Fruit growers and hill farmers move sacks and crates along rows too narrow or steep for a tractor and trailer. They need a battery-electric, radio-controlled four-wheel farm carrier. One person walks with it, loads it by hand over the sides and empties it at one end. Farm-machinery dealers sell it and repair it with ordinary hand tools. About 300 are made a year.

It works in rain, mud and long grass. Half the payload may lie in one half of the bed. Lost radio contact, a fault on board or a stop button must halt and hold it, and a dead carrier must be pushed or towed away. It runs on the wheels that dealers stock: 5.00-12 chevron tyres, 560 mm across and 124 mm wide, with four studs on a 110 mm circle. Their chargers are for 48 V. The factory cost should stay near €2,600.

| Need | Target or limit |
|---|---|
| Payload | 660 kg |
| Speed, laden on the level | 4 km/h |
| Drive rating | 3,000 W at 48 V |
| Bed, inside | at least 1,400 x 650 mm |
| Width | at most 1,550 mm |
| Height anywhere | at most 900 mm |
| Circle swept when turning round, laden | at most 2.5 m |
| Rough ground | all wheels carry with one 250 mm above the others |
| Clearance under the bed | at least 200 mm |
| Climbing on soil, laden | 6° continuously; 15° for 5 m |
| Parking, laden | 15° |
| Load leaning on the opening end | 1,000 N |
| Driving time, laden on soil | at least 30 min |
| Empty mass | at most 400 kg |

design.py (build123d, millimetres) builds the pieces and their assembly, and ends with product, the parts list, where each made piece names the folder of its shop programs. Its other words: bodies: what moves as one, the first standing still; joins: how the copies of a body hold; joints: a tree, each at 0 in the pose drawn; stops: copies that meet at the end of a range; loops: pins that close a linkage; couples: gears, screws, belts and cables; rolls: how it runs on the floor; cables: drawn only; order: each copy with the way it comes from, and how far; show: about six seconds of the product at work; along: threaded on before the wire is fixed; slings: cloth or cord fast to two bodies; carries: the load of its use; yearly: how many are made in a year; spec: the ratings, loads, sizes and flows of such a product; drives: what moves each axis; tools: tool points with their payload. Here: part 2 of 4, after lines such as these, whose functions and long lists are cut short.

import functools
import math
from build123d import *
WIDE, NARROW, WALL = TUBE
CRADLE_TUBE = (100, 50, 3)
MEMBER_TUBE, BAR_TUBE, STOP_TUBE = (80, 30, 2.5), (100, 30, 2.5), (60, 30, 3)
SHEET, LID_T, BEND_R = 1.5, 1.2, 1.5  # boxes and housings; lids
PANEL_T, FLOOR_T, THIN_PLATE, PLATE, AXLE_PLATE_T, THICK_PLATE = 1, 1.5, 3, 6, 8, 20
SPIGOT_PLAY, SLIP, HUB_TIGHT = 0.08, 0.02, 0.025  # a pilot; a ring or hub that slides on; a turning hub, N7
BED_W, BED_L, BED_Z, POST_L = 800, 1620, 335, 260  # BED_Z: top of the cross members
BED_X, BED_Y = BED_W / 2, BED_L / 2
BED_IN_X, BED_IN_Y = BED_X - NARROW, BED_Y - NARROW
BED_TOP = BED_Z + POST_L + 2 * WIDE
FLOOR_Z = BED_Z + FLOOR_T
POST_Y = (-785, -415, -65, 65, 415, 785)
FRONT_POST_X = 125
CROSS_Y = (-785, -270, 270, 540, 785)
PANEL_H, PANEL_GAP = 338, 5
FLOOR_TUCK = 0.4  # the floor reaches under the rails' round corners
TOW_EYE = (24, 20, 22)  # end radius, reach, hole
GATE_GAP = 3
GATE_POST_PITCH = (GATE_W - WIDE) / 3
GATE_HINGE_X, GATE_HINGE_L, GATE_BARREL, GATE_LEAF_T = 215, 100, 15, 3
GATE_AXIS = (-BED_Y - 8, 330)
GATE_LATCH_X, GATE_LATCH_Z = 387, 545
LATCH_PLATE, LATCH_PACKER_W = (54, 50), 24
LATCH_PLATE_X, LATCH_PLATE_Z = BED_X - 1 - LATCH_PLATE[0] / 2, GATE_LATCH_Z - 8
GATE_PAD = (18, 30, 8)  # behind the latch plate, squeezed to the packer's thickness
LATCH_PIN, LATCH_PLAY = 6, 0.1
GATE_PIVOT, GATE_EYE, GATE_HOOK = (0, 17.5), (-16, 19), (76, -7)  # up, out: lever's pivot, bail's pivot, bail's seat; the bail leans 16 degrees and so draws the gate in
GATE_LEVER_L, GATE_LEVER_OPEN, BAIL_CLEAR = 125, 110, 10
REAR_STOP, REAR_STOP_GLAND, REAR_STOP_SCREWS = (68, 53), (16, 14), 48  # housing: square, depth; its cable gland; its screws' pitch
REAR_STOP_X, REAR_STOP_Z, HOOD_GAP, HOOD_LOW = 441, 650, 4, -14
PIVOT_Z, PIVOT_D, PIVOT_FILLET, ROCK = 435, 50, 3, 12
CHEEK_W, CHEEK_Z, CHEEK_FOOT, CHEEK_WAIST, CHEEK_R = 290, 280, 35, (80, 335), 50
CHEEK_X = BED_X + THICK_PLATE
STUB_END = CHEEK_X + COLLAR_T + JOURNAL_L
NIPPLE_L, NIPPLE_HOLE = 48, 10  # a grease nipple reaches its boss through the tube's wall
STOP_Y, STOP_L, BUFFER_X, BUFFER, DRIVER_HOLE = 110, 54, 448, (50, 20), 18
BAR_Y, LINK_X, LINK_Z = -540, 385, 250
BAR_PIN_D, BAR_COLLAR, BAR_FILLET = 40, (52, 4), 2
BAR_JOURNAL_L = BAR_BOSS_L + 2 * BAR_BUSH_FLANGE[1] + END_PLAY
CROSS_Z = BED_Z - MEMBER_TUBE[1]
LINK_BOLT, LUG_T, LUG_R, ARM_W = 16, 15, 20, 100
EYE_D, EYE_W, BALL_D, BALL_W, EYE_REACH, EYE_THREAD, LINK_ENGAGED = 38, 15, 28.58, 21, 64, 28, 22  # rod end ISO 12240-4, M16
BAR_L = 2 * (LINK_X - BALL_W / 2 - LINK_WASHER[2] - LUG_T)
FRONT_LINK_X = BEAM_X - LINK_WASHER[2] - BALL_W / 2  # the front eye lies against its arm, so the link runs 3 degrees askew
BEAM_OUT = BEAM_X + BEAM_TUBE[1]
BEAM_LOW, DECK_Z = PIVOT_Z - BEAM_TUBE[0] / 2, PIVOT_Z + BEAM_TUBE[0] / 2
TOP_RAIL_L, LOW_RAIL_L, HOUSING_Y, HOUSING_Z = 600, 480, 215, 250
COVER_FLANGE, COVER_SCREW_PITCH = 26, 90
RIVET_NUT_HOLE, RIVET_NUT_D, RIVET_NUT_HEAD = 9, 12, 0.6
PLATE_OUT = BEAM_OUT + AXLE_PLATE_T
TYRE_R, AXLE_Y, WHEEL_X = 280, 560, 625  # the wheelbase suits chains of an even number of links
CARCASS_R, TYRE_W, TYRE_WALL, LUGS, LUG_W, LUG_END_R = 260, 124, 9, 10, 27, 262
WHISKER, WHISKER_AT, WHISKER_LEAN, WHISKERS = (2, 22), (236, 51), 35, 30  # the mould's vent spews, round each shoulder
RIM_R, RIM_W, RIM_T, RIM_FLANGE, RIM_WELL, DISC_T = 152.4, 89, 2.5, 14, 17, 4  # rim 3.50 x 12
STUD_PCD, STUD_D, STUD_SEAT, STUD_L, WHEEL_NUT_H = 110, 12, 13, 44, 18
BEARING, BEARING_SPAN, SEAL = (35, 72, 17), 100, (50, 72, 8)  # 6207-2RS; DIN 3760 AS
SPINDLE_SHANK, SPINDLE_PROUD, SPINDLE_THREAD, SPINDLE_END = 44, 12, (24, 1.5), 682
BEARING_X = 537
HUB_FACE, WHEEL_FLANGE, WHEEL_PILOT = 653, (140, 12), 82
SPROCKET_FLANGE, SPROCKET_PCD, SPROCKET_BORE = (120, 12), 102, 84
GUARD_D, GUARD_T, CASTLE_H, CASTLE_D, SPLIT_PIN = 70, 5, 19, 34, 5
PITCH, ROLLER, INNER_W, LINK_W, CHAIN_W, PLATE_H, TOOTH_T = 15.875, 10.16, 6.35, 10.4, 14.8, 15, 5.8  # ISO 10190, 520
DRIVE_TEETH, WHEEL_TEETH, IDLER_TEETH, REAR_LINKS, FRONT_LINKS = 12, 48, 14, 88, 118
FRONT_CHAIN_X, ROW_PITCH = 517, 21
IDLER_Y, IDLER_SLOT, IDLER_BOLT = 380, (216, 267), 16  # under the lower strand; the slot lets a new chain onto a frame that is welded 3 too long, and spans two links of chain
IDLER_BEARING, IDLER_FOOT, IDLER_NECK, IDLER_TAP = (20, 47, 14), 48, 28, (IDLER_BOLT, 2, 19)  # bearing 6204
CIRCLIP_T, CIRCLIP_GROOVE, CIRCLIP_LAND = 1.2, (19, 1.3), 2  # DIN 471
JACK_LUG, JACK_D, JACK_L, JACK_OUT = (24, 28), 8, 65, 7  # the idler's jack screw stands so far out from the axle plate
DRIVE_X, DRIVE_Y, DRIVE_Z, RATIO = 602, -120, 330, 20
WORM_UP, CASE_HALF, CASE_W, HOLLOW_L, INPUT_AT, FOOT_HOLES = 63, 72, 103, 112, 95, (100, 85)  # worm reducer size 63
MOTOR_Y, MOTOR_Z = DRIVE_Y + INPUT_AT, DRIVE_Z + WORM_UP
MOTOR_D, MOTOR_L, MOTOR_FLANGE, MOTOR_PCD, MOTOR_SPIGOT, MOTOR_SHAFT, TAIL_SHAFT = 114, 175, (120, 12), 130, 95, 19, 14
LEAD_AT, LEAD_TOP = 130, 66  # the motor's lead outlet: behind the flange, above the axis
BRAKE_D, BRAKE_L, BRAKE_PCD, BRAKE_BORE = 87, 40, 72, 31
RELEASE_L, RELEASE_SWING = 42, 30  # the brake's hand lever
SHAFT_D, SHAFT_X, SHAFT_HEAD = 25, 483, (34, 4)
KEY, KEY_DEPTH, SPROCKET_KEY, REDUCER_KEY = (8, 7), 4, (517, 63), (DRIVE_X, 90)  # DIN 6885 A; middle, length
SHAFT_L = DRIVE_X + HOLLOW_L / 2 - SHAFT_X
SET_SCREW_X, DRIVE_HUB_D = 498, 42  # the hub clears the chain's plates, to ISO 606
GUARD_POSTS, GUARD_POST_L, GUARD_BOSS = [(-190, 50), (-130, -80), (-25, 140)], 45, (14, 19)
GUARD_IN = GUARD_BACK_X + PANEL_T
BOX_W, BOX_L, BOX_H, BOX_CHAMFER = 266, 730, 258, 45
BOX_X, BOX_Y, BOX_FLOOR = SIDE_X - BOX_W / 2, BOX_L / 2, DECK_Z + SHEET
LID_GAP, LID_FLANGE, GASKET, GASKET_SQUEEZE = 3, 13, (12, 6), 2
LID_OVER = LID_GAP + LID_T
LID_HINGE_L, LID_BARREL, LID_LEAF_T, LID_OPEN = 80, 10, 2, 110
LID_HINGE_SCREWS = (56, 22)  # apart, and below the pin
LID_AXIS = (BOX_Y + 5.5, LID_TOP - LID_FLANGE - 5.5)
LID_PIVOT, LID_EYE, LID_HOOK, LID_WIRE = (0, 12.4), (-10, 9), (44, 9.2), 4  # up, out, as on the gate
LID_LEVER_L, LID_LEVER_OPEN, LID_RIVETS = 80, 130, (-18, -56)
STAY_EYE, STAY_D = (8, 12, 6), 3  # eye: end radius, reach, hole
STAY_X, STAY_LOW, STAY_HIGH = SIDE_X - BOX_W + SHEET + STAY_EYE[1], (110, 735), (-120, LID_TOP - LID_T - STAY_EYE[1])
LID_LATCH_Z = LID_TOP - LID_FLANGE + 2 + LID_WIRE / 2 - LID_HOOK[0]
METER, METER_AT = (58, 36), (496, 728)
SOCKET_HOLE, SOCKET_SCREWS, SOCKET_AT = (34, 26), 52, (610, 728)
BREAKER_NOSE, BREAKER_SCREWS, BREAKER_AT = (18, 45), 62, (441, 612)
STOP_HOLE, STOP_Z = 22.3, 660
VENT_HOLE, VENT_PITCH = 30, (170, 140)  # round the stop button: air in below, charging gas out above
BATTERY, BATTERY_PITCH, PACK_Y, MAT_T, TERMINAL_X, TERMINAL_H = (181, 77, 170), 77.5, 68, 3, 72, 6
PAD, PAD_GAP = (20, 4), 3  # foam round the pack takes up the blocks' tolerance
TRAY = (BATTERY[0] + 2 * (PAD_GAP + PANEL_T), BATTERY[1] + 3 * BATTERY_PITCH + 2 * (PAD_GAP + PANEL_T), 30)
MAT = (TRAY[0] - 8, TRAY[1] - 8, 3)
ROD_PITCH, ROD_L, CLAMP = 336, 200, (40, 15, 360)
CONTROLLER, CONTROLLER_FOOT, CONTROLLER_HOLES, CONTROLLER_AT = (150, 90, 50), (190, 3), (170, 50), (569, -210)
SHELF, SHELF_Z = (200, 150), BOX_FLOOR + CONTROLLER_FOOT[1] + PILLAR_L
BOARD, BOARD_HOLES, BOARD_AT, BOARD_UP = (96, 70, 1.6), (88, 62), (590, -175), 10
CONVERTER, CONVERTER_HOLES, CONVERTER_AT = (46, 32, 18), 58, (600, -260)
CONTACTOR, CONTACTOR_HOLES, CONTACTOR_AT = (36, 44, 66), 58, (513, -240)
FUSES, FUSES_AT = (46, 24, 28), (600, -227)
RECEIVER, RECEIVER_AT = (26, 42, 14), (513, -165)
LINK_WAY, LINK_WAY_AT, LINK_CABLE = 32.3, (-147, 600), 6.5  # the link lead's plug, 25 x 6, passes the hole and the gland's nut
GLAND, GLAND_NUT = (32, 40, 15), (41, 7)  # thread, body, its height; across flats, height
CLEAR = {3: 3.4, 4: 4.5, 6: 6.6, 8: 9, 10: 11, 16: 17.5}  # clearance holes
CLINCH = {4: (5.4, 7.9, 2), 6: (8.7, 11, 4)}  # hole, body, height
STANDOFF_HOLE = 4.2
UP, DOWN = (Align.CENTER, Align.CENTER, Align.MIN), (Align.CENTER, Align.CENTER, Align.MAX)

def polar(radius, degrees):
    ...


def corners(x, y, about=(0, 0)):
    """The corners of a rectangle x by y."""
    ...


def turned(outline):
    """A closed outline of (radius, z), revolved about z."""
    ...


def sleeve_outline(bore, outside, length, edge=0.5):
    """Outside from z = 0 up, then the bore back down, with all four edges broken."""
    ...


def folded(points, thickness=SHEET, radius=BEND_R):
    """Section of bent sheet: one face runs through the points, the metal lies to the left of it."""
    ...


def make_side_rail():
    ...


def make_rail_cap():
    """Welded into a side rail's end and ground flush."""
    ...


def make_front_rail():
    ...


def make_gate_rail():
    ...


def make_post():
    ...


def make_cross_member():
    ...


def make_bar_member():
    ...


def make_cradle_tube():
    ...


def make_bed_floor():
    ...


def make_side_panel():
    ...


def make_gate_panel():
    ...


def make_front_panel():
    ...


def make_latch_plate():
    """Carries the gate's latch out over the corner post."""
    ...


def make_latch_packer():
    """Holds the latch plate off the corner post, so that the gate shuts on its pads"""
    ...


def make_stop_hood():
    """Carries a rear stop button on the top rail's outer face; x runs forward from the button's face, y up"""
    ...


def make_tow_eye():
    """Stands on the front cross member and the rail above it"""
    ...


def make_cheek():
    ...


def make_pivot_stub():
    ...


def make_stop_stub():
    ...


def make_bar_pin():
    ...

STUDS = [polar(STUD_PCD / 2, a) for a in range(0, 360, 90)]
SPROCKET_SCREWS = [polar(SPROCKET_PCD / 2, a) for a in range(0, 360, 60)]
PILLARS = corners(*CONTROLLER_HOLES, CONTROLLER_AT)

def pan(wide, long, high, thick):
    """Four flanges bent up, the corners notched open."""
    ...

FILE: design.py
def make_stay_eye():
    """Welded on by its square end"""
    radius, reach, hole = STAY_EYE
    with BuildPart() as eye:
        with BuildSketch():
            Circle(radius)
            Rectangle(reach, 2 * radius, align=(Align.MIN, Align.CENTER))
            Circle(hole / 2, mode=Mode.SUBTRACT)
        extrude(amount=THIN_PLATE)
    return eye.part


def make_battery_tray():
    """Keeps the four blocks from sliding"""
    return pan(*TRAY, PANEL_T)


def make_battery_mat():
    with BuildPart() as mat:
        with BuildSketch():
            RectangleRounded(*MAT)
        extrude(amount=MAT_T)
    return mat.part


def make_battery_clamp():
    """A channel that lies on the four blocks"""
    wide, high, long = CLAMP
    with BuildPart() as clamp:
        with BuildSketch(Plane.XZ):
            add(folded([(-wide / 2, high), (-wide / 2, 0), (wide / 2, 0), (wide / 2, high)]))
        extrude(amount=long / 2, both=True)
        with Locations((0, -ROD_PITCH / 2), (0, ROD_PITCH / 2)):
            Cylinder(CLEAR[6] / 2, SHEET, align=UP, mode=Mode.SUBTRACT)
    return clamp.part


BOARD_SCREWS = corners(*BOARD_HOLES, BOARD_AT)
UNIT_SCREWS = [(x + end * CONVERTER_HOLES / 2, y) for x, y in (CONVERTER_AT, FUSES_AT) for end in (-1, 1)] + [(CONTACTOR_AT[0], CONTACTOR_AT[1] + end * CONTACTOR_HOLES / 2) for end in (-1, 1)]


def make_shelf():
    """Stands over the controller and carries the small electrics"""
    with BuildPart() as shelf:
        with BuildSketch():
            RectangleRounded(*SHELF, 6)
            for d, places in ((CLEAR[6], PILLARS), (STANDOFF_HOLE, BOARD_SCREWS), (CLINCH[4][0], UNIT_SCREWS)):
                with Locations(*[(x - CONTROLLER_AT[0], y - CONTROLLER_AT[1]) for x, y in places]):
                    Circle(d / 2, mode=Mode.SUBTRACT)
        extrude(amount=SHEET)
    return shelf.part


def make_control_board():
    """Mixes the radio's channels for one side, watches its drive and the other side, and switches its brake and contactor"""
    with BuildPart() as board:
        with BuildSketch():
            Rectangle(*BOARD[:2])
            with Locations(*corners(*BOARD_HOLES)):
                Circle(1.6, mode=Mode.SUBTRACT)
        extrude(amount=BOARD[2])
    return board.part


# ======== Bought: wheels, chains and sprockets

def carcass(inset):
    """Section of the tyre without its lugs, as (radius, z), drawn in by inset."""
    bead, side = RIM_W / 2 - inset, TYRE_W / 2 - inset
    foot, lip, belly, shoulder, crown = RIM_R - bool(inset), RIM_R + RIM_FLANGE + 4, 208, 246 - inset * 0.6, CARCASS_R - inset
    with BuildSketch() as section:
        with BuildLine():
            Polyline((lip, -bead), (foot, -bead), (foot, bead), (lip, bead))
            for s in (-1, 1):
                ThreePointArc((lip, s * bead), (belly, s * side), (shoulder, s * (side - 12)))
            ThreePointArc((shoulder, 12 - side), (crown, 0), (shoulder, side - 12))
        make_face()
    return section.sketch


def make_tyre():
    """Chevron lugs from each side in turn; their points lead at the top when it turns from +y toward +x."""
    half = TYRE_W / 2
    with BuildPart() as bar:
        with BuildSketch(Plane.YZ.offset(212)):  # one lug, seen from outside
            with BuildLine():
                Polyline((-10, 6), (30, 46), (38, half + 4), (38 + LUG_W, half + 4), (28 + LUG_W, 36), (11, -11))
                ThreePointArc((11, -11), (-8, -12), (-10, 6))
            make_face()
        extrude(amount=TYRE_R)
        with BuildSketch(Plane.YZ):  # the tread's crown and shoulders
            with BuildLine():
                Polyline((LUG_END_R, half - 3), (222, half + 1), (222, -half - 1), (LUG_END_R, 3 - half))
                ThreePointArc((LUG_END_R, 3 - half), (TYRE_R, 0), (LUG_END_R, half - 3))
            make_face()
        revolve(axis=Axis.Z, mode=Mode.INTERSECT)
    lugs = [bar.part.transformed((0, 0, k * 180 / LUGS)) for k in range(2 * LUGS)]
    with BuildPart() as tyre:
        with BuildSketch(Plane.XZ):
            add(carcass(0))
            with Locations((214, half - 1.5), (214, 1.5 - half)):
                Circle(3)  # scuff rib
        revolve(axis=Axis.Z)
        add(lugs[::2])
        mirror(lugs[1::2], Plane.XY)
        with PolarLocations(WHISKER_AT[0], WHISKERS, 1):
            with Locations(*[Location((0, 0, s * WHISKER_AT[1]), (0, 90 - s * (90 - WHISKER_LEAN), 0)) for s in (-1, 1)]):
                Cylinder(WHISKER[0] / 2, WHISKER[1], align=UP)
        with BuildSketch(Plane.XZ):
            add(carcass(TYRE_WALL))
        revolve(axis=Axis.Z, mode=Mode.SUBTRACT)
    return tyre.part


def make_rim():
    """Drop-centre rim with its pressed disc and valve; z = 0 is the tyre's middle."""
    half, well, face = RIM_W / 2, RIM_R - RIM_WELL, HUB_FACE - WHEEL_X
    flank = [(RIM_R + RIM_FLANGE + 2, half + 9), (RIM_R + RIM_FLANGE, half), (RIM_R, half), (RIM_R, 24), (well, 18)]
    with BuildPart() as rim:
        with BuildSketch(Plane.XZ):
            add(folded([(r, -z) for r, z in flank] + flank[::-1], RIM_T, 0.5))
            add(folded([(WHEEL_PILOT / 2 + 0.1, face), (72, face), (82, face + 8), (96, face + 8), (108, face - 6), (118, face - 6), (well - 4.5, 8), (well - 4.5, -8)], DISC_T, 4))
        revolve(axis=Axis.Z)
        with Locations(*STUDS):
            Cylinder(STUD_SEAT / 2 + 0.25, RIM_W, mode=Mode.SUBTRACT)
        with Locations(Plane((*tuple(polar(well + 6, 180))[:2], 22), z_dir=(0.5, 0, 1))):
            Cylinder(4, 30, align=UP)  # valve
    return rim.part


def pitch_radius(teeth):
    return PITCH / 2 / math.sin(math.pi / teeth)


def toothed(teeth):
    """Outline of a sprocket with a gap on +x."""
    r, seat, step = pitch_radius(teeth), ROLLER / 2 + 0.15, 360 / teeth
    flank = [Vector(r, 0) + polar(seat, 120), Vector(r, 0) + polar(seat, 180), Vector(r, 0) + polar(seat, 240)]
    tips = [polar(r + 3.5, side * (step / 2 - math.degrees(0.6 / r))) for side in (1, -1)]
    edges = [Edge.make_line(tips[0], flank[0]), Edge.make_three_point_arc(*flank), Edge.make_line(flank[2], tips[1]), Edge.make_line(tips[1], tips[0].rotate(Axis.Z, -step))]
    return Face(Wire([edge.rotate(Axis.Z, -k * step) for k in range(teeth) for edge in edges]))


def chain_pins(axle_y, links, idler_z):
    """Pins a pitch apart, counter-clockwise round the three sprockets from a gap of the driving one; and how far the last overshoots.
    The idler lies outside the loop, so its radius counts negative."""
    drive, wheel, idler = (Vector(DRIVE_Y, DRIVE_Z), pitch_radius(DRIVE_TEETH)), (Vector(axle_y, TYRE_R), pitch_radius(WHEEL_TEETH)), (Vector(math.copysign(IDLER_Y, axle_y), idler_z), -pitch_radius(IDLER_TEETH))
    wheels = [(c.X, c.Y, r) for c, r in ([drive, idler, wheel, drive] if axle_y > 0 else [drive, wheel, idler, drive])]
    first = angle = math.pi * (axle_y > 0)
    legs = []
    for (x, y, r), (u, v, q) in zip(wheels, wheels[1:]):
        far = math.hypot(u - x, v - y)
        wrap = (math.atan2(v - y, u - x) - math.acos((r - q) / far) - angle) % math.copysign(math.tau, r)
        legs.append((x, y, r, angle, wrap * r, math.sqrt(far ** 2 - (r - q) ** 2)))
        angle += wrap
    legs.append((*wheels[0], angle, math.inf, 0))
    whole = sum(leg[4] + leg[5] for leg in legs[:-1]) + (first - angle) % math.tau * wheels[0][2]

    def point(s):
        for x, y, r, start, arc, run in legs:
            if s <= arc + run:
                a, straight = start + min(s, arc) / r, max(s - arc, 0)
                return x + r * math.cos(a) - straight * math.sin(a), y + r * math.sin(a) + straight * math.cos(a)
            s -= arc + run
    s, pins = 0, []
    for _ in range(links):
        pins.append(point(s))
        s += PITCH
        for _ in range(4):
            s += PITCH - math.dist(point(s), pins[-1])
    return pins, s - whole


@functools.cache
def chain_run(axle_y, links):
    """The idler's height that takes up the chain, the pins, and how the wheel's sprocket and the idler are turned."""
    low, high = IDLER_SLOT
    for _ in range(20):
        z = (low + high) / 2
        pins, over = chain_pins(axle_y, links, z)
        low, high = (z, high) if over > 0 else (low, z)

    def turn(centre, teeth):
        y, up = min(pins, key=lambda p: abs(math.dist(p, centre) - pitch_radius(teeth)))
        step = 360 / teeth
        return (math.degrees(math.atan2(up - centre[1], y - centre[0])) + step / 2) % step - step / 2
    return z, pins, turn((axle_y, TYRE_R), WHEEL_TEETH), turn((math.copysign(IDLER_Y, axle_y), z), IDLER_TEETH)


def chain(axle_y, links):
    """About the driving sprocket."""
    pins = [Vector(y - DRIVE_Y, z - DRIVE_Z) for y, z in chain_run(axle_y, links)[1]]
    places = [Location((a + b) / 2, math.degrees(math.atan2((b - a).Y, (b - a).X))) for a, b in zip(pins, pins[1:] + pins[:1])]
    with BuildPart() as loop:
        with BuildSketch():
            with Locations(*pins):
                Circle(ROLLER / 2)
        extrude(amount=LINK_W / 2 - 1, both=True)
        for plates, high, inside, outside in ((places[::2], PLATE_H, INNER_W, LINK_W), (places[1::2], PLATE_H - 1.5, LINK_W - 0.5, CHAIN_W)):
            with BuildSketch(Plane.XY.offset(inside / 2), Plane.XY.offset(-outside / 2)):
                with Locations(*plates):
                    SlotCenterToCenter(PITCH, high)
            extrude(amount=(outside - inside) / 2)
    return loop.part


def make_rear_chain():
    return chain(-AXLE_Y, REAR_LINKS)


def make_front_chain():
    return chain(AXLE_Y, FRONT_LINKS)


def keyed_bore(d, key, keyway):
    """A bore with its keyway on +x."""
    with BuildSketch() as bore:
        Circle(d / 2)
        Rectangle(d / 2 + keyway, key, align=(Align.MIN, Align.CENTER))
    return bore.sketch


def make_drive_sprocket():
    """z = 0 is the middle of the inner row."""
    with BuildPart() as sprocket:
        with BuildSketch(*[Plane.XY.offset(z - TOOTH_T / 2) for z in (0, ROW_PITCH)]):
            add(toothed(DRIVE_TEETH))
        extrude(amount=TOOTH_T)
        with Locations((0, 0, SHAFT_X - FRONT_CHAIN_X)):
            Cylinder(DRIVE_HUB_D / 2, SHAFT_L - HOLLOW_L, align=UP)
        with BuildSketch():
            add(keyed_bore(SHAFT_D, KEY[0], 3.3))
        extrude(amount=HOLLOW_L, both=True, mode=Mode.SUBTRACT)
        with Locations(Location((0, 0, SET_SCREW_X - FRONT_CHAIN_X), (0, 90, 0))):
            Cylinder(3, DRIVE_HUB_D, align=UP, mode=Mode.SUBTRACT)
    return sprocket.part


def make_wheel_sprocket():
    with BuildPart() as sprocket:
        with BuildSketch():
            add(toothed(WHEEL_TEETH))
            Circle(SPROCKET_BORE / 2, mode=Mode.SUBTRACT)
            with Locations(*SPROCKET_SCREWS):
                Circle(CLEAR[8] / 2, mode=Mode.SUBTRACT)
            with PolarLocations(86, 12, 15):
                Circle(17, mode=Mode.SUBTRACT)  # lightening holes
        extrude(amount=TOOTH_T / 2, both=True)
    return sprocket.part


def make_idler():
    with BuildPart() as idler:
        with BuildSketch():
            add(toothed(IDLER_TEETH))
        extrude(amount=TOOTH_T / 2, both=True)
        Cylinder(IDLER_BEARING[1] / 2, IDLER_BEARING[2] - 1)
        Cylinder(IDLER_NECK / 2 + 0.05, IDLER_BEARING[2], mode=Mode.SUBTRACT)
        Cylinder(IDLER_NECK / 2 + 1.05, 4.1, mode=Mode.SUBTRACT)
    return idler.part


def make_idler_race():
    with BuildPart() as race:
        Cylinder(IDLER_NECK / 2, IDLER_BEARING[2])
        Cylinder(IDLER_NECK / 2 + 1, 4)
        Hole(IDLER_BEARING[0] / 2)
    return race.part


def make_circlip():
    """Sprung into its groove, the gap at -y."""
    r = CIRCLIP_GROOVE[0] / 2
    with BuildPart() as clip:
        with BuildSketch():
            with Locations((0, 0.5)):
                Circle(r + 2.1)
            Rectangle(11.6, r + 4, align=(Align.CENTER, Align.MAX))
            Circle(r + 4, mode=Mode.INTERSECT)
            Circle(r, mode=Mode.SUBTRACT)
            Rectangle(3.6, 2 * r, align=(Align.CENTER, Align.MAX), mode=Mode.SUBTRACT)
            with Locations((-3.8, -r - 1.4), (3.8, -r - 1.4)):
                Circle(1, mode=Mode.SUBTRACT)  # for the pliers
        extrude(amount=CIRCLIP_T)
    return clip.part


def inner_ring(size, race):
    return turned(sleeve_outline(size[0], race, size[2], 0.3))


def outer_ring(size, race):
    """With its balls and seals, which lie a little below the faces."""
    r, land, out, wide = race / 2 + 0.03, size[1] * 0.43, size[1] / 2, size[2]
    return turned([(r, 0.5), (land, 0.5), (land, 0), (out - 0.3, 0), (out, 0.3), (out, wide - 0.3), (out - 0.3, wide), (land, wide), (land, wide - 0.5), (r, wide - 0.5)])


def make_seal():
    r, out, wide = SEAL[0] / 2, SEAL[1] / 2, SEAL[2]
    return turned([(out - 0.8, 0), (out, 0.8), (out, wide), (out - 2.6, wide), (out - 2.6, 2.2), (r + 2.4, 2.2), (r + 2.8, wide - 0.5), (r + 1.8, wide - 0.5), (r, wide - 2.2), (r + 1.4, 1.8), (r, 0.8), (r, 0.3), (r + 1.8, 0)])


# ======== Bought: reducer, motor and brake

MOTOR_SCREWS = [polar(MOTOR_PCD / 2, a) for a in (45, 135, 225, 315)]
BRAKE_SCREWS = [polar(BRAKE_PCD / 2, a) for a in (60, 180, 300)]
WORM_PLANE = Plane((INPUT_AT, WORM_UP, 0), x_dir=(0, 1, 0), z_dir=(1, 0, 0))


def motor_flange():
    with BuildSketch() as flange:
        Rectangle(MOTOR_FLANGE[0], MOTOR_FLANGE[0])
        Circle(MOTOR_PCD / 2 + 10, mode=Mode.INTERSECT)
    return flange.sketch


def make_reducer_case():
    """The output runs along z, the worm along x above it."""
    with BuildPart() as case:
        with BuildSketch():
            RectangleRounded(2 * CASE_HALF, 2 * CASE_HALF, 10)
        extrude(amount=CASE_W / 2, both=True)
        with BuildSketch(Plane.XY.offset(CASE_W / 2 - 12), Plane.XY.offset(-CASE_W / 2)):  # pockets between the ribs
            RectangleRounded(2 * CASE_HALF - 12, 2 * CASE_HALF - 44, 6)
            Circle(48, mode=Mode.SUBTRACT)
        extrude(amount=12, mode=Mode.SUBTRACT)
        with BuildSketch(WORM_PLANE):
            Circle(39)
        extrude(amount=-INPUT_AT - CASE_HALF)
        with BuildSketch(WORM_PLANE):
            add(motor_flange())
            with Locations(*MOTOR_SCREWS):
                Circle(4, mode=Mode.SUBTRACT)
        extrude(amount=-MOTOR_FLANGE[1])
        with Locations(Location((0, WORM_UP + 37, 0), (-90, 0, 0))):
            Cylinder(7, 12, align=UP)  # breather
        Cylinder(54, 40.2, mode=Mode.SUBTRACT)  # oil room
        Cylinder(20.05, CASE_W, mode=Mode.SUBTRACT)
        with Locations(WORM_PLANE):
            Cylinder(MOTOR_SPIGOT / 2 + 0.02, 4, align=DOWN, mode=Mode.SUBTRACT)
            Cylinder(15.05, INPUT_AT + 60, align=DOWN, mode=Mode.SUBTRACT)
            with Locations((0, 0, -INPUT_AT)):
                Cylinder(22, 80.2, mode=Mode.SUBTRACT)
        with Locations(*[Location((x, -CASE_HALF, z), (-90, 0, 0)) for x, z in corners(*FOOT_HOLES)]):
            Cylinder(4, 18, align=UP, mode=Mode.SUBTRACT)
    return case.part


def make_worm_wheel():
    with BuildPart() as wheel:
        Cylinder(20, HOLLOW_L)
        Cylinder(28, 40)
        Cylinder(WORM_UP - 16.5, 26)
        with BuildSketch():
            add(keyed_bore(SHAFT_D, KEY[0], 3.3))
        extrude(amount=HOLLOW_L, both=True, mode=Mode.SUBTRACT)
    return wheel.part


def make_worm():
    """z = 0 is the face of the motor's flange, as for the motor."""
    with BuildPart() as worm:
        with Locations((0, 0, -5)):
            Cylinder(15, INPUT_AT + 54, align=DOWN)
        with Locations((0, 0, -INPUT_AT)):
            Cylinder(16, 80)
        with BuildSketch():
            add(keyed_bore(MOTOR_SHAFT + SLIP, 6, 2.8))
        extrude(amount=-44, mode=Mode.SUBTRACT)
    return worm.part


def make_motor_stator():
    """Ribbed case with its windings and end shields; the leads leave on +x."""
    with BuildPart() as stator:
        with BuildSketch():
            add(motor_flange())
            with Locations(*MOTOR_SCREWS):
                Circle(CLEAR[8] / 2, mode=Mode.SUBTRACT)
        extrude(amount=MOTOR_FLANGE[1])
        with BuildSketch():
            Circle(MOTOR_D / 2 - 4)
            with PolarLocations(MOTOR_D / 2 - 3, 12):
                Rectangle(6, 5)
        extrude(amount=MOTOR_L - 15)
        Cylinder(MOTOR_SPIGOT / 2, 3, align=DOWN)
        with Locations((0, 0, MOTOR_L)):
            Cylinder(MOTOR_D / 2, 15, align=DOWN)
            with Locations(*BRAKE_SCREWS):
                Cylinder(2, 13, align=DOWN, mode=Mode.SUBTRACT)
        with Locations((LEAD_TOP - 10, 0, LEAD_AT)):
            Box(20, 44, 22)
        with Locations((0, 0, MOTOR_L / 2)):
            Cylinder(30.5, MOTOR_L - 39.8, mode=Mode.SUBTRACT)
            Cylinder(10.05, 2 * MOTOR_L, mode=Mode.SUBTRACT)
    return stator.part


def make_motor_rotor():
    with BuildPart() as rotor:
        Cylinder(10, MOTOR_L, align=UP)
        with Locations((0, 0, MOTOR_L / 2)):
            Cylinder(30, MOTOR_L - 40)
        Cylinder(MOTOR_SHAFT / 2, 40, align=DOWN)
        with Locations((MOTOR_SHAFT / 2 - 0.5, 0, -23)):
            Box(6, 6, 28)  # key
        with Locations((0, 0, MOTOR_L)):
            Cylinder(TAIL_SHAFT / 2, 30, align=UP)
            with Locations((TAIL_SHAFT / 2 - 0.5, 0, 17)):
                Box(5, 5, 18)
    return rotor.part


def make_brake_body():
    """Friction flange, armature and coil body; on its back the two pegs between which the release lever swings."""
    r, out = BRAKE_BORE / 2, BRAKE_D / 2
    with BuildPart() as body:
        add(ring(BRAKE_BORE, BRAKE_D, 7))
        add(turned([(r, 14), (out - 0.5, 14), (out - 0.5, 20), (out, 20), (out, BRAKE_L - 1), (out - 1, BRAKE_L), (r - 2, BRAKE_L), (r - 2, BRAKE_L - 3), (r, BRAKE_L - 3)]))
        with Locations(*BRAKE_SCREWS):
            Cylinder(3.5, 20, align=UP)
            Cylinder(CLEAR[4] / 2, BRAKE_L, align=UP, mode=Mode.SUBTRACT)
        with Locations(Vector(25, -6, BRAKE_L), Vector(25, 6, BRAKE_L).rotate(Axis.Z, RELEASE_SWING)):
            Cylinder(2, 3, align=UP)
    return body.part


def make_brake_lever():
    r = BRAKE_BORE / 2 - 0.05
    with BuildPart() as lever:
        with Locations((0, 0, BRAKE_L)):
            add(turned([(0, -5), (r, -5), (r, -3), (r - 2, -3), (r - 2, 0), (r + 2, 0), (r + 2, 3), (0, 3)]))
            Box(RELEASE_L, 8, 3, align=(Align.MIN, Align.CENTER, Align.MIN))
            with Locations((RELEASE_L - 4, 0)):
                Cylinder(3.5, 20, align=UP)
    return lever.part


def make_brake_disc():
    with BuildPart() as disc:
        with Locations((0, 0, 7.15)):
            Cylinder(BRAKE_PCD / 2 - 5, 6.7, align=UP)
            Cylinder(15, 20, align=UP)
        with BuildSketch():
            add(keyed_bore(TAIL_SHAFT + SLIP, 5, 2.3))
        extrude(amount=BRAKE_L, mode=Mode.SUBTRACT)
    return disc.part


# ======== Bought: hinges, latches and rod ends

def hinge_leaf(length, barrel, thick, back, reach, moving):
    """About its pin along z; the leaf lies from y = -back outward and reaches along x, up if it moves. The fixed one has the pin."""
    r, third, way = barrel / 2, length / 3, 1 if moving else -1
    knuckles = [(0, third - 0.6)] if moving else [(-third, third), (third, third)]
    with BuildPart() as leaf:
        with Locations((way * (reach + r + 0.5) / 2, thick / 2 - back)):
            Box(reach - r - 0.5, thick, length)
        for z, long in knuckles:
            with Locations((0, 0, z)):
                Cylinder(r, long)
                with Locations((way * (r + 1) / 2, thick / 2 - back)):
                    Box(r + 1, thick, long)
        Cylinder(r / 2 + 0.1 * moving, length, mode=Mode.SUBTRACT if moving else Mode.ADD)
    return leaf.part


def gate_leaf(moving):
    back = -GATE_AXIS[0] - BED_Y
    return hinge_leaf(GATE_HINGE_L, GATE_BARREL, GATE_LEAF_T, back, 34 if moving else 18, moving)


def lid_leaf(moving):
    back = LID_AXIS[0] - BOX_Y
    with BuildPart() as leaf:
        add(hinge_leaf(LID_HINGE_L, LID_BARREL, LID_LEAF_T, back - LID_OVER * moving, 15 if moving else 30, moving))
        if not moving:
            with Locations(*[(-LID_HINGE_SCREWS[1], 0, end * LID_HINGE_SCREWS[0] / 2) for end in (-1, 1)]):
                Cylinder(CLEAR[4] / 2, 2 * LID_BARREL, rotation=(90, 0, 0), mode=Mode.SUBTRACT)
    return leaf.part


def make_gate_latch_base():
    """Latch parts: x runs up, z out from the face that carries them."""
    with BuildPart() as base:
        with Locations((-8, 0)):
            Box(34, 20, 3, align=UP)
        with BuildSketch(Plane.XZ):
            with Locations(GATE_PIVOT):
                Circle(8)
                Rectangle(16, GATE_PIVOT[1], align=(Align.CENTER, Align.MAX))
        extrude(amount=8.5, both=True)
        with Locations((0, 0, 3)):
            Box(20, 10.4, 40, align=UP, mode=Mode.SUBTRACT)
        with Locations((0, 0, GATE_PIVOT[1])):
            Cylinder(LATCH_PIN / 2, 21, rotation=(90, 0, 0))
    return base.part


def make_gate_latch_lever():
    with BuildPart() as lever:
        with BuildSketch(Plane.XZ):
            Polygon((2, 25.5), (-24, 29), (-60, 19), (-GATE_LEVER_L, 10), (-GATE_LEVER_L, 3), (-60, 6), (-28, 5), (-24, 3), (-17, 3), (-12, 7), (2, 9.5), align=None)
            fillet(vertices().group_by(Axis.X)[0], 3)
            with Locations(GATE_PIVOT):
                Circle(8.5)
            with Locations(GATE_PIVOT, GATE_EYE):
                Circle((LATCH_PIN + LATCH_PLAY) / 2, mode=Mode.SUBTRACT)
        extrude(amount=5, both=True)
    return lever.part


GATE_BAIL_L = math.dist(GATE_EYE, GATE_HOOK)
GATE_BAIL_PLANE = Plane((GATE_EYE[0], 0, GATE_EYE[1]), x_dir=(GATE_HOOK[0] - GATE_EYE[0], 0, GATE_HOOK[1] - GATE_EYE[1]), z_dir=(GATE_EYE[1] - GATE_HOOK[1], 0, GATE_HOOK[0] - GATE_EYE[0]))


def make_gate_latch_bail():
    """A forked forging with a window for the hook."""
    with BuildPart() as bail:
        with BuildSketch(GATE_BAIL_PLANE):
            side = [(-6, 23), (24, 23), (62, 12), (GATE_BAIL_L, 12)]
            Polygon(*[(x, -y) for x, y in side], *side[::-1], align=None)
            fillet(vertices().group_by(Axis.X)[0], 4)
            with Locations((0, 0)):
                RectangleRounded(62, 30, 6, mode=Mode.SUBTRACT)
            with Locations((GATE_BAIL_L, 0)):
                RectangleRounded(84, 12, 4, mode=Mode.SUBTRACT)
        extrude(amount=3, both=True)
        for (x, z), long in ((GATE_EYE, 48), (GATE_HOOK, 25)):
            with Locations((x, 0, z)):
                Cylinder(LATCH_PIN / 2, long, rotation=(90, 0, 0))
    return bail.part


def make_gate_latch_hook():
    x, z = GATE_HOOK
    with BuildPart() as hook:
        with BuildSketch(Plane.XZ):
            Polygon((x - 24, -2 * PLATE), (x - 3, -2 * PLATE), (x - 3, z + 3.5), (x + 4, z + 4.5), (x + 4, z + 10), (x - 10, z + 10), align=None)
        extrude(amount=4, both=True)
    return hook.part


def make_gate_pad():
    """Drawn free, 2 thicker than its gap. With the pins' play taken up it presses with 330 N: 1200 N in the bail, 2.9 past dead centre, 29 N at the lever's tip"""
    with BuildPart() as pad:
        Box(*GATE_PAD)
    return pad.part


def make_lid_latch_base():
    with BuildPart() as base:
        with BuildSketch():
            with Locations((-28, 0)):
                RectangleRounded(72, 17.6, 3)
            with Locations(*[(x, 0) for x in LID_RIVETS]):
                Circle(CLEAR[4] / 2, mode=Mode.SUBTRACT)
        extrude(amount=2)
        with BuildSketch(Plane.XZ.offset(6.8), Plane.XZ.offset(-8.8)):  # ears
            with Locations(LID_PIVOT):
                Circle(5)
                Rectangle(10, LID_PIVOT[1], align=(Align.CENTER, Align.MAX))
        extrude(amount=2)
        with Locations((0, 0, LID_PIVOT[1])):
            Cylinder(2.5, 23, rotation=(90, 0, 0))
        with BuildSketch(Plane.XZ):  # tongue for a padlock
            with Locations((-38, 15)):
                Rectangle(11, 28)
            with Locations((-38, 29)):
                Circle(5.5)
                Circle(3, mode=Mode.SUBTRACT)
        extrude(amount=1, both=True)
    return base.part


def make_lid_latch_lever():
    with BuildPart() as lever:
        with BuildSketch(Plane.XZ):
            Polygon((6, 20), (-66, 20), (-LID_LEVER_L, 24), (-LID_LEVER_L, 22), (-66, 16), (-24, 8), (-22, 0), (-16, 0), (-14, 5), (6, 7), align=None)
            with Locations(LID_PIVOT):
                Circle(2.55, mode=Mode.SUBTRACT)
            with Locations(LID_EYE):
                Circle(LID_WIRE / 2 + 0.05, mode=Mode.SUBTRACT)
        extrude(amount=11, both=True)
        with Locations((0, 0, 18)):
            Box(2 * LID_LEVER_L, 18, 18, align=DOWN, mode=Mode.SUBTRACT)
        with Locations((2, 0, 19)):
            Box(12, 18, 3, mode=Mode.SUBTRACT)
        with Locations((-41, 0, 19)):
            Box(22, 3.5, 6, mode=Mode.SUBTRACT)
        with Locations(*[(x, 0, 19) for x in LID_RIVETS]):
            Cylinder(4.4, 8, mode=Mode.SUBTRACT)  # the fixing screws go in through these
    return lever.part


def make_lid_latch_bail():
    (x0, z0), (x1, z1) = LID_EYE, LID_HOOK
    with BuildPart() as bail:
        with BuildLine():
            path = FilletPolyline((x0, -8, z0), (x0, -16, z0), (x1, -14, z1), (x1, 14, z1), (x0, 16, z0), (x0, 8, z0), radius=4)
        with BuildSketch(Plane(path @ 0, z_dir=path % 0)):
            Circle(LID_WIRE / 2)
        sweep(path=path)
    return bail.part


def make_lid_catch():
    seat, z = LID_HOOK[0] - LID_WIRE / 2, LID_HOOK[1]
    with BuildPart() as catch:
        with BuildSketch(Plane.XZ):
            add(folded([(seat + 5, z + 6), (seat - 2, z + 6), (seat - 2, LID_OVER), (seat + 11, LID_OVER)], 2, 0.5))
        extrude(amount=8, both=True)
    return catch.part


def make_rod_end():
    """The ball's bore runs along y, the shank down z."""
    with BuildPart() as eye:
        Cylinder(EYE_D / 2, EYE_W, rotation=(90, 0, 0))
        fillet(eye.edges().filter_by(GeomType.CIRCLE), 2)
        with Locations((0, 0, -EYE_REACH)):
            Cylinder(11, EYE_REACH - 17, align=UP)
            add(hexagon(22, 8))
            Cylinder(LINK_BOLT / 2, EYE_THREAD, align=UP, mode=Mode.SUBTRACT)
        Sphere(BALL_D / 2 + 0.03, rotation=(90, 0, 0), mode=Mode.SUBTRACT)
    return eye.part


def make_rod_end_ball():
    with BuildPart() as ball:
        Sphere(BALL_D / 2, rotation=(90, 0, 0))
        Box(BALL_D, BALL_W, BALL_D, mode=Mode.INTERSECT)
        Cylinder(LINK_BOLT / 2, BALL_W, rotation=(90, 0, 0), mode=Mode.SUBTRACT)
    return ball.part


def make_buffer():
    with BuildPart() as buffer:
        Cylinder(BUFFER[0] / 2, BUFFER[1], align=UP)
        Cylinder(5, 11, align=UP, mode=Mode.SUBTRACT)
    return buffer.part


def make_gasket():
    with BuildPart() as gasket:
        with BuildSketch():
            Rectangle(BOX_W + LID_GAP, BOX_L + LID_GAP)
            offset(amount=-GASKET[0], mode=Mode.SUBTRACT)
        extrude(amount=GASKET[1])
    return gasket.part


def make_lid_stay():
    """A cord, tied through each eye. It hangs beside the batteries, and is taut when the lid is fully open"""
    (y0, z0), (y1, z1), hinge = STAY_LOW, STAY_HIGH, Vector(*LID_AXIS)
    taut = (Vector(y1, z1) - hinge).rotate(Axis.Z, -LID_OPEN) + hinge - Vector(y0, z0)
    bend, loop, hang = 40, 5.5, 6.8
    low = (z0 + z1 + y0 - y1 - (4 - math.pi) * bend - taut.length) / 2
    with BuildPart() as stay:
        with BuildLine(Plane.YZ) as path:
            FilletPolyline((y0, z0 - hang - loop), (y0, low), (y1, low), (y1, z1 - hang - loop), radius=bend)
        with BuildSketch(Plane.XY.offset(z0 - hang - loop)):
            with Locations((0, y0)):
                Circle(0.45 * STAY_D)
        sweep(path=path.wire())
        with Locations(Location((0, y0, z0 - hang), (0, 90, 0)), Location((0, y1, z1 - hang), (90, 0, 0))):
            Torus(loop, STAY_D / 2)
    return stay.part


# ======== Bought: electrics

def make_battery():
    with BuildPart() as block:
        with BuildSketch():
            RectangleRounded(*BATTERY[:2], 5)
        extrude(amount=BATTERY[2])
        with Locations((-TERMINAL_X, 0, BATTERY[2]), (TERMINAL_X, 0, BATTERY[2])):
            Cylinder(7, TERMINAL_H, align=UP)
    return block.part


def make_battery_pad():
    with BuildPart() as pad:
        with BuildSketch():
            Rectangle(TRAY[0] - 2 * PANEL_T, TRAY[1] - 2 * PANEL_T)
            offset(amount=-PAD[1], mode=Mode.SUBTRACT)
        extrude(amount=PAD[0])
    return pad.part


def make_controller():
    long, wide, high = CONTROLLER
    with BuildPart() as controller:
        Box(CONTROLLER_FOOT[0], wide, CONTROLLER_FOOT[1], align=UP)
        Box(long, wide, high, align=UP)
        with Locations((0, 0, high)):
            with GridLocations(0, 8, 1, 10):
                Box(long, 5, 7, align=DOWN, mode=Mode.SUBTRACT)  # cooling fins
        with Locations(*corners(*CONTROLLER_HOLES)):
            Hole(CLEAR[6] / 2)
    return controller.part


def footed(size, holes):
    """A case on a foot with two M4 holes along x."""
    with BuildPart() as unit:
        with BuildSketch():
            RectangleRounded(holes + 12, size[1], 3)
            with Locations((-holes / 2, 0), (holes / 2, 0)):
                Circle(CLEAR[4] / 2, mode=Mode.SUBTRACT)
        extrude(amount=2)
        Box(*size, align=UP)
    return unit.part


def make_converter():
    return footed(CONVERTER, CONVERTER_HOLES)

def make_fuse_block():
    return footed(FUSES, CONVERTER_HOLES)


def make_contactor():
    wide, long, high = CONTACTOR
    with BuildPart() as contactor:
        add(footed((long, wide, high), CONTACTOR_HOLES))
        with Locations((-12, 0, high), (12, 0, high)):
            add(hexagon(10, 5))
            Cylinder(3, 12, align=UP)
    return contactor.part


def make_receiver():
    with BuildPart() as receiver:
        Box(*RECEIVER, align=UP)
        fillet(receiver.edges().filter_by(Axis.Z), 3)
    return receiver.part


def make_meter():
    """Panel parts: z = 0 is the wall's outer face, x runs up."""
    wide, high = METER
    with BuildPart() as meter:
        Box(high + 4, wide + 4, 3, align=UP)
        chamfer(meter.edges().group_by(Axis.Z)[-1], 1)
        with Locations((0, 0, 3)):
            Box(high - 14, wide - 16, 0.8, align=DOWN, mode=Mode.SUBTRACT)  # window
        Box(high, wide, 22, align=DOWN)
        with BuildSketch(Plane.YZ):  # spring barbs
            for s in (-1, 1):
                Polygon(*[(s * wide / 2, -SHEET), (s * (wide / 2 + 0.8), -SHEET), (s * wide / 2, -9)][::-s], align=None)
        extrude(amount=5, both=True)
    return meter.part


def make_charge_socket():
    wide, high = SOCKET_HOLE
    with BuildPart() as socket:
        with BuildSketch():
            Ellipse(high / 2 + 6, SOCKET_SCREWS / 2 + 8)
            RectangleRounded(high + 8, wide + 6, 5)
            with Locations((0, -SOCKET_SCREWS / 2), (0, SOCKET_SCREWS / 2)):
                Circle(CLEAR[4] / 2, mode=Mode.SUBTRACT)
        extrude(amount=2)
        with BuildSketch():  # sprung cap
            RectangleRounded(high + 6, wide + 4, 6)
        extrude(amount=10)
        chamfer(socket.edges().group_by(Axis.Z)[-1], 2)
        Box(high, wide, 26, align=DOWN)
    return socket.part


def make_breaker():
    wide, high = BREAKER_NOSE
    with BuildPart() as breaker:
        with Locations((0, 0, -SHEET)):
            Box(80, wide, 48, align=DOWN)
            Box(high, wide, 16, align=UP)
            with Locations((-BREAKER_SCREWS / 2, 0), (BREAKER_SCREWS / 2, 0)):
                Cylinder(2, 9, align=DOWN, mode=Mode.SUBTRACT)
        with BuildSketch(Plane.XZ):
            Polygon((-10, 14), (8, 14), (14, 25), (9, 27), (0, 20), (-8, 18), align=None)
        extrude(amount=7, both=True)
    return breaker.part


def make_stop_body():
    return turned([(0, -13), (11, -13), (11, 0), (14.75, 0), (14.75, 10), (13.75, 11), (9.15, 11), (9.15, 5), (0, 5)])


def make_stop_head():
    with BuildPart() as head:
        add(turned([(0, 10), (9, 10), (9, 16), (15, 16), (15, 39), (0, 39)]))
        fillet(head.edges().group_by(Axis.Z)[-1], 9)
    return head.part


def make_stop_nut():
    return turned(sleeve_outline(22, 29, 6))


def make_stop_contacts():
    with BuildPart() as contacts:
        with Locations((0, 0, -13)):
            Box(29.5, 29.5, 6, align=DOWN)
            with Locations((0, 0, -6)):
                Box(38, 20, 28, align=DOWN)
    return contacts.part


def make_rear_stop_case():
    """Surface housing with its contacts and cable gland; z = 0 is its face, x runs up."""
    size, deep = REAR_STOP
    with BuildPart() as case:
        Box(size, size, deep, align=DOWN)
        fillet(case.edges().filter_by(Axis.Z), 5)
        Cylinder(14.75, 10, align=UP)
        with Locations((-size / 2, 0, -deep / 2)):
            Cylinder(REAR_STOP_GLAND[0] / 2, REAR_STOP_GLAND[1], rotation=(0, -90, 0), align=UP)
        with Locations(*[(0, end * REAR_STOP_SCREWS / 2, -deep) for end in (-1, 1)]):
            Cylinder(2, 9, align=UP, mode=Mode.SUBTRACT)
    return case.part


def grommet(hole, bore):
    """Push-in type; z = 0 is the wall's outer face."""
    r, h, rim = bore / 2, hole / 2, hole / 2 + min(1 + hole / 15, 3)
    return turned([(r, 2), (rim - 0.8, 2), (rim, 0), (h, 0), (h, -SHEET), (h + 1, -SHEET), (h - 0.5, -SHEET - 2), (r, -SHEET - 2)])


def make_vent():
    """Its louvres shed water outward; x runs up."""
    r = VENT_HOLE / 2
    with BuildPart() as vent:
        add(turned([(r - 1.5, 2), (r + 2, 2), (r + 3, 0), (r, 0), (r, -9), (r - 1.5, -9)]))
        with BuildSketch(Plane.XZ):
            with Locations((0, -3.5)):
                with GridLocations(6, 0, 4, 1):
                    Rectangle(10, 1, rotation=-45)
        louvres = extrude(amount=r, both=True, mode=Mode.PRIVATE)
        add(louvres & Cylinder(r - 1, 20, mode=Mode.PRIVATE))
        with BuildSketch(Plane.YZ):  # spring barbs
            for s in (-1, 1):
                Polygon(*[(s * (r - 0.5), -SHEET), (s * (r + 0.5), -SHEET), (s * (r - 0.5), -9)][::-s], align=None)
        extrude(amount=2, both=True)
    return vent.part


def make_gland():
    """Its halves close round a lead that already has its plugs; drawn as one"""
    d, body, high = GLAND
    return turned([(LINK_CABLE / 2, -11), (d / 2, -11), (d / 2, 0), (body / 2, 0), (body / 2, high - 3), (body / 2 - 3, high), (LINK_CABLE / 2, high)])


def make_cable_plug():
    """Takes the link cable past a tube's sawn edge; the cable is pushed in sideways through the slit."""
    with BuildPart() as plug:
        with BuildSketch():
            RectangleRounded(WIDE, NARROW, 2 * WALL)
        extrude(amount=3)
        with BuildSketch():
            RectangleRounded(WIDE - 2 * WALL + 0.08, NARROW - 2 * WALL + 0.08, WALL)
            offset(amount=-1.4, mode=Mode.SUBTRACT)
        extrude(amount=-12)
        Cylinder(LINK_CABLE / 2 + 1.75, 6, mode=Mode.SUBTRACT)
        Box(LINK_CABLE - 1, NARROW, 24, align=(Align.CENTER, Align.MAX, Align.CENTER), mode=Mode.SUBTRACT)
    return plug.part


# ======== Bought: fasteners

THREAD = {3: 0.5, 4: 0.7, 5: 0.8, 6: 1, 8: 1.25, 10: 1.5, 12: 1.75, 16: 2}
FLATS = {4: 7, 6: 10, 8: 13, 10: 16, 12: 18, 16: 24}
HEX_HEAD = {8: 5.3, 10: 6.4, 16: 10}
CAP_HEAD = {4: (7, 3), 8: (13, 6), 10: (16, 8), 16: (24, 14)}  # head, key
PAN_HEAD = {3: (5.6, 2.4), 4: (8, 3.1), 6: (10.5, 3.3)}
LOCK_NUT = {4: (3.2, 5), 6: (5.2, 7)}  # hexagon, whole height
PIVOT_WASHER, BAR_WASHER, BOX_WASHER, IDLER_WASHER = (18, 68, 6), (10.5, 50, 2), (6.4, 17, 3), (17, 40, 6)


def hexagon(flats, height):
    with BuildPart() as prism:
        with BuildSketch():
            RegularPolygon(flats / 2, 6, major_radius=False)
        extrude(amount=height)
    return prism.part


def shank(d, length):
    return turned([(0, 0), (d / 2, 0), (d / 2, 0.5 - length), (d / 2 - 0.5, -length), (0, -length)])


def hex_bolt(d, length):
    with BuildPart() as bolt:
        add([hexagon(FLATS[d], HEX_HEAD[d]), shank(d, length)])
    return bolt.part


def cap_screw(d, length):
    head, key = CAP_HEAD[d]
    with BuildPart() as screw:
        Cylinder(head / 2, d, align=UP)
        chamfer(screw.edges().group_by(Axis.Z)[-1], d / 12)
        add(shank(d, length))
        with Locations((0, 0, d * 0.45)):
            add(hexagon(key, d), mode=Mode.SUBTRACT)
    return screw.part


def pan_screw(d, length):
    head, high = PAN_HEAD[d]
    with BuildPart() as screw:
        Cylinder(head / 2, high, align=UP)
        fillet(screw.edges().group_by(Axis.Z)[-1], high * 0.7)
        add(shank(d, length))
        with Locations((0, 0, high * 0.4)):
            add(hexagon(d * 0.65, high), mode=Mode.SUBTRACT)
    return screw.part


def nut(d, flats, high, collar=0):
    with BuildPart() as piece:
        add(hexagon(flats, high))
        if collar:
            Cylinder(flats * 0.47, collar, align=UP)
        Cylinder(d / 2, 2 * max(high, collar), mode=Mode.SUBTRACT)
    return piece.part


def lock_nut(d):
    return nut(d, FLATS[d], *LOCK_NUT[d])


def ring(bore, outside, thick):
    return turned([(bore / 2, 0), (outside / 2, 0), (outside / 2, thick), (bore / 2, thick)])


def clinch_nut(d):
    hole, body, high = CLINCH[d]
    return turned([(d / 2, -0.9), (hole / 2, -0.9), (hole / 2, 0), (body / 2, 0), (body / 2, high), (d / 2, high)])


def make_rivet_nut():
    head, body = RIVET_NUT_D / 2, RIVET_NUT_HOLE / 2
    return turned([(head, RIVET_NUT_HEAD), (head, 0), (body, 0), (body, -11), (3, -11), (3, -4.5), (3.3, -4.5), (3.3, RIVET_NUT_HEAD)])


def make_castle_nut():
    with BuildPart() as castle:
        add(nut(SPINDLE_THREAD[0], 36, CASTLE_H - 8, CASTLE_H))
        with Locations((0, 0, CASTLE_H)):
            with PolarLocations(0, 3):
                Box(40, SPLIT_PIN + 0.5, 8, align=DOWN, mode=Mode.SUBTRACT)
    return castle.part


def make_split_pin():
    """Along x, its legs bent apart behind the nut."""
    out = CASTLE_D / 2 + 1
    with BuildPart() as pin:
        with BuildSketch():
            Rectangle(2 * out, 3.8)
            with Locations((out + 3, 0)):
                Circle(4.6)
                Circle(2.4, mode=Mode.SUBTRACT)
            for s in (-1, 1):
                Polygon(*[(-out, 0), (-out, s * 1.9), (-out - 6, s * 7.9), (-out - 7.3, s * 6.6)][::s], (-out - 0.7, 0), align=None)
        extrude(amount=1.5, both=True)
    return pin.part


def make_wheel_stud():
    """z = 0 is the underside of its head."""
    knurl = STUD_SEAT / 2 + 0.02
    return turned([(0, -4), (8.5, -4), (8.5, 0), (knurl, 0), (knurl, WHEEL_FLANGE[1] - 1), (STUD_D / 2, WHEEL_FLANGE[1]), (STUD_D / 2, STUD_L - 1), (STUD_D / 2 - 1, STUD_L), (0, STUD_L)])


def make_wheel_nut():
    with BuildPart() as piece:
        add(nut(STUD_D, 19, WHEEL_NUT_H - 3, WHEEL_NUT_H))
        add(ring(STUD_D, 25, 3))
    return piece.part


def shaft_key(long):
    """Lies along z, its floor on x = 0."""
    with BuildPart() as key:
        with BuildSketch(Plane.YZ):
            SlotOverall(long, KEY[0], rotation=90)
        extrude(amount=KEY[1])
    return key.part


def make_grease_nipple():
    with BuildPart() as nipple:
        add(turned([(0, -5.5), (3, -5.5), (3, 0), (4, 0), (4, NIPPLE_L), (0, NIPPLE_L)]))
        with Locations((0, 0, NIPPLE_L)):
            add([hexagon(9, 3), turned([(0, 0), (3, 0), (3, 3), (2.45, 4.4), (2.45, 5.8), (3.25, 6.8), (3.25, 7.9), (1.6, 10.5), (0, 10.5)])])
    return nipple.part


def pillar(length):
    with BuildPart() as piece:
        add([hexagon(10, length), shank(6, 10)])
        with Locations((0, 0, length)):
            Cylinder(3, 14, align=DOWN, mode=Mode.SUBTRACT)
    return piece.part


# ======== Where the pieces stand

X, Y, Z = Vector(1, 0, 0), Vector(0, 1, 0), Vector(0, 0, 1)


def at(x, y, z, axis=Z, mark=None):
    """A piece's place: its origin, the way of its z, and of its x."""
    return Plane((x, y, z), x_dir=mark or (X if abs(axis.Z) > 0.5 else Z), z_dir=axis)


def across(x, y, z, turn=90, way=1):
    """On a cross axis, its x turned from forward toward upward."""
    return at(x, y, z, X * way, Y.rotate(Axis.X, turn))


def both(*planes, thick=None):
    """Places on the right side and their mirror images, the left first. A plate of that thickness is turned over."""
    def flip(v):
        return Vector(-v.X, v.Y, v.Z)
    left = [Plane(flip(p.origin), flip(p.x_dir), flip(p.z_dir)) if thick is None else Plane(flip(p.origin + p.z_dir * thick), flip(p.x_dir), -flip(p.z_dir)) for p in planes]
    return [p.location for p in (*left, *planes)]


def copies(piece, places):
    return [Part(piece.wrapped.Moved(getattr(place, "location", place).wrapped)) for place in places]


def ringed(plane, spots, z=0, way=1):
    """Screws or studs on a plane's bolt circle."""
    return [Plane(plane.from_local_coords((s.X, s.Y, z)), plane.x_dir, plane.z_dir * way) for s in spots]


REAR, FRONT = chain_run(-AXLE_Y, REAR_LINKS), chain_run(AXLE_Y, FRONT_LINKS)
POST_Z, GATE_Z = (BED_Z + BED_TOP) / 2, BED_Z + 2
FRAME_X, END_Y = BED_X - NARROW / 2, BED_Y - NARROW / 2
HOUSING_MID = (HOUSING_Z + DECK_Z) / 2
LUG_X = BAR_L / 2
REAR_EYE, FRONT_EYE = Vector(LINK_X, BAR_Y, LINK_Z), Vector(FRONT_LINK_X, 0, LINK_Z)
LINK_AXIS = (FRONT_EYE - REAR_EYE).normalized()
ROD_ENDS = [at(*REAR_EYE, -LINK_AXIS), at(*FRONT_EYE, LINK_AXIS)]
BAR_PIN_END = CROSS_Z - BAR_COLLAR[1] - BAR_JOURNAL_L
STOP_TOP = CHEEK_Z + STOP_TUBE[1]
MOTOR = at(DRIVE_X, MOTOR_Y, MOTOR_Z, Y)
GATE_LATCH = at(GATE_LATCH_X, -BED_Y - 2 * PLATE, GATE_LATCH_Z, -Y)
LID_LATCH = at(BOX_X, -BOX_Y, LID_LATCH_Z, -Y)
STOP_BUTTON = at(BOX_X, BOX_Y, STOP_Z, Y)
REAR_BUTTON = at(REAR_STOP_X, -BED_Y, REAR_STOP_Z, -Y)
GUARD_X = GUARD_IN + GUARD_POST_L + PANEL_T
JACKS = [(PLATE_OUT + JACK_OUT, end * IDLER_Y) for end in (-1, 1)]
BOARD_Z = SHELF_Z + BOARD_UP
COVER_SCREWS = [(end, HOUSING_MID + up * COVER_SCREW_PITCH / 2) for end in (-1, 1) for up in (-1, 1)]
SOCKET_X = [SOCKET_AT[0] + end * SOCKET_SCREWS / 2 for end in (-1, 1)]


def hubs(x, way=1):
    """Rear and front, turned as their chains have them."""
    return [across(x, -AXLE_Y, TYRE_R, REAR[2], way), across(x, AXLE_Y, TYRE_R, FRONT[2], way)]


def axles(x):
    return [across(x, end * AXLE_Y, TYRE_R, 45) for end in (-1, 1)]


def idlers(rear_x, front_x, way=1):
    return [across(rear_x, -IDLER_Y, REAR[0], REAR[3], way), across(front_x, IDLER_Y, FRONT[0], FRONT[3], way)]


def guard_posts(x):
    return [across(x, end * (AXLE_Y + u), TYRE_R + v) for end in (-1, 1) for u, v in GUARD_POSTS]


def output(x, way=1):
    return across(x, DRIVE_Y, DRIVE_Z, way=way)


def standing(spots, z, axis=Z):
    return [at(x, y, z, axis) for x, y in spots]


def rear_wall(x, z, out=0):
    return at(x, -BOX_Y - out, z, -Y)


if __name__ == "__main__":
    gate_hinges = [at(side * GATE_HINGE_X, *GATE_AXIS, X) for side in (-1, 1)]
    lid_hinges = [at(side * BOX_X, *LID_AXIS, -X) for side in (-1, 1)]
    wheel_bearings = both(*[across(x, end * AXLE_Y, TYRE_R) for end in (-1, 1) for x in (BEARING_X, BEARING_X + BEARING_SPAN)])
    link_heads = both(across(LINK_X + BALL_W / 2, BAR_Y, LINK_Z)), both(across(FRONT_LINK_X - BALL_W / 2, 0, LINK_Z, way=-1))
    idler_seats = idlers(BEAM_OUT, BEAM_OUT, -1)
    assembly = Compound(children=[
        *copies(make_cross_member(), [at(0, y, BED_Z - NARROW / 2, X, Y) for y in CROSS_Y]),  # Cross member
        *copies(make_bar_member(), [at(0, BAR_Y, BED_Z - MEMBER_TUBE[1] / 2, X, Y)]),  # Bar member
        *copies(make_cradle_tube(), [at(0, 0, BED_Z - CRADLE_TUBE[1] / 2, X, Y)]),  # Cradle tube
        *copies(make_side_rail(), both(*[at(FRAME_X, 0, z, Y) for z in (BED_Z + WIDE / 2, BED_TOP - WIDE / 2)])),  # Side rail
        *copies(make_rail_cap(), both(*[at(FRAME_X, end * BED_Y, z, Y * -end) for z in (BED_Z + WIDE / 2, BED_TOP - WIDE / 2) for end in (-1, 1)])),  # Rail cap
        *copies(make_front_rail(), [at(0, END_Y, z, X) for z in (BED_Z + WIDE / 2, BED_TOP - WIDE / 2)]),  # Front rail
        *copies(make_gate_rail(), [at(0, -END_Y, GATE_Z + WIDE / 2 + k * (POST_L + WIDE), X) for k in (0, 1)]),  # Gate rail
        *copies(make_post(), both(*[at(FRAME_X, y, POST_Z, Z, Y) for y in POST_Y])),  # Post
        *copies(make_post(), both(at(FRONT_POST_X, END_Y, POST_Z))),  # Post
        *copies(make_post(), [at((k - 1.5) * GATE_POST_PITCH, -END_Y, POST_Z + GATE_Z - BED_Z) for k in range(4)]),  # Post
        *copies(make_bed_floor(), [at(0, (GATE_GAP + FLOOR_TUCK) / 2, BED_Z)]),  # Bed floor
        *copies(make_side_panel(), [at(side * BED_IN_X, 0, FLOOR_Z, X * -side, Y * -side) for side in (-1, 1)]),  # Side panel
        *copies(make_front_panel(), [at(0, BED_IN_Y, FLOOR_Z, -Y, X)]),  # Front panel
        *copies(make_gate_panel(), [at(0, -BED_IN_Y, GATE_Z + PANEL_GAP, Y, -X)]),  # Gate panel
        *copies(make_latch_plate(), both(at(LATCH_PLATE_X, -BED_Y - PLATE, LATCH_PLATE_Z, -Y, X))),  # Latch plate
        *copies(make_latch_packer(), both(at(LATCH_PLATE_X - (LATCH_PLATE[0] - LATCH_PACKER_W) / 2, -BED_Y, LATCH_PLATE_Z, -Y, X))),  # Latch packer
        *copies(make_gate_pad(), both(at(FRAME_X, -BED_Y - PLATE / 2, LATCH_PLATE_Z, Y, X))),  # Gate pad
        *copies(make_tow_eye(), [at(-AXLE_PLATE_T / 2, BED_Y + TOW_EYE[1], BED_Z + (WIDE - NARROW) / 2, X)]),  # Tow eye
        *copies(make_stop_hood(), [at(side * REAR_STOP_X, -BED_Y, REAR_STOP_Z, X, Y) for side in (-1, 1)]),  # Stop hood
        *copies(make_rear_stop_case(), both(REAR_BUTTON)),  # Rear stop case
        *copies(make_stop_head(), both(REAR_BUTTON)),  # Rear stop head
        *copies(pan_screw(4, 10), both(*[at(REAR_STOP_X + end * REAR_STOP_SCREWS / 2, REAR_STOP[1] + THIN_PLATE - BED_Y, REAR_STOP_Z, Y) for end in (-1, 1)])),  # Rear stop screw
        *copies(gate_leaf(False), gate_hinges),  # Gate hinge fixed leaf
        *copies(gate_leaf(True), gate_hinges),  # Gate hinge moving leaf
        *copies(make_gate_latch_base(), both(GATE_LATCH)),  # Gate latch base
        *copies(make_gate_latch_lever(), both(GATE_LATCH)),  # Gate latch lever
        *copies(make_gate_latch_bail(), both(GATE_LATCH)),  # Gate latch bail
        *copies(make_gate_latch_hook(), both(GATE_LATCH)),  # Gate latch hook
        *copies(make_cheek(), both(across(BED_X, 0, PIVOT_Z, 0), thick=THICK_PLATE)),  # Cheek
        *copies(make_pivot_stub(), both(across(CHEEK_X, 0, PIVOT_Z))),  # Pivot stub
        *copies(make_stop_stub(), [at(side * (CHEEK_X + STOP_L / 2), end * STOP_Y, STOP_TOP - STOP_TUBE[1] / 2, X * side, Y * side) for side in (-1, 1) for end in (-1, 1)]),  # Stop stub
        *copies(make_buffer(), both(*[at(BUFFER_X, end * STOP_Y, STOP_TOP) for end in (-1, 1)])),  # Buffer
        *copies(cap_screw(10, 12), both(*[at(BUFFER_X, end * STOP_Y, STOP_TOP - STOP_TUBE[2], -Z) for end in (-1, 1)])),  # Buffer screw
        *copies(ring(*PIVOT_WASHER), both(across(STUB_END, 0, PIVOT_Z))),  # Pivot washer
        *copies(hex_bolt(16, 30), both(across(STUB_END + PIVOT_WASHER[2], 0, PIVOT_Z))),  # Pivot screw
        *copies(make_bar_pin(), [at(0, BAR_Y, CROSS_Z, -Z)]),  # Bar pin
        *copies(ring(*BAR_WASHER), [at(0, BAR_Y, BAR_PIN_END, -Z)]),  # Bar washer
        *copies(hex_bolt(10, 20), [at(0, BAR_Y, BAR_PIN_END - BAR_WASHER[2], -Z)]),  # Bar screw
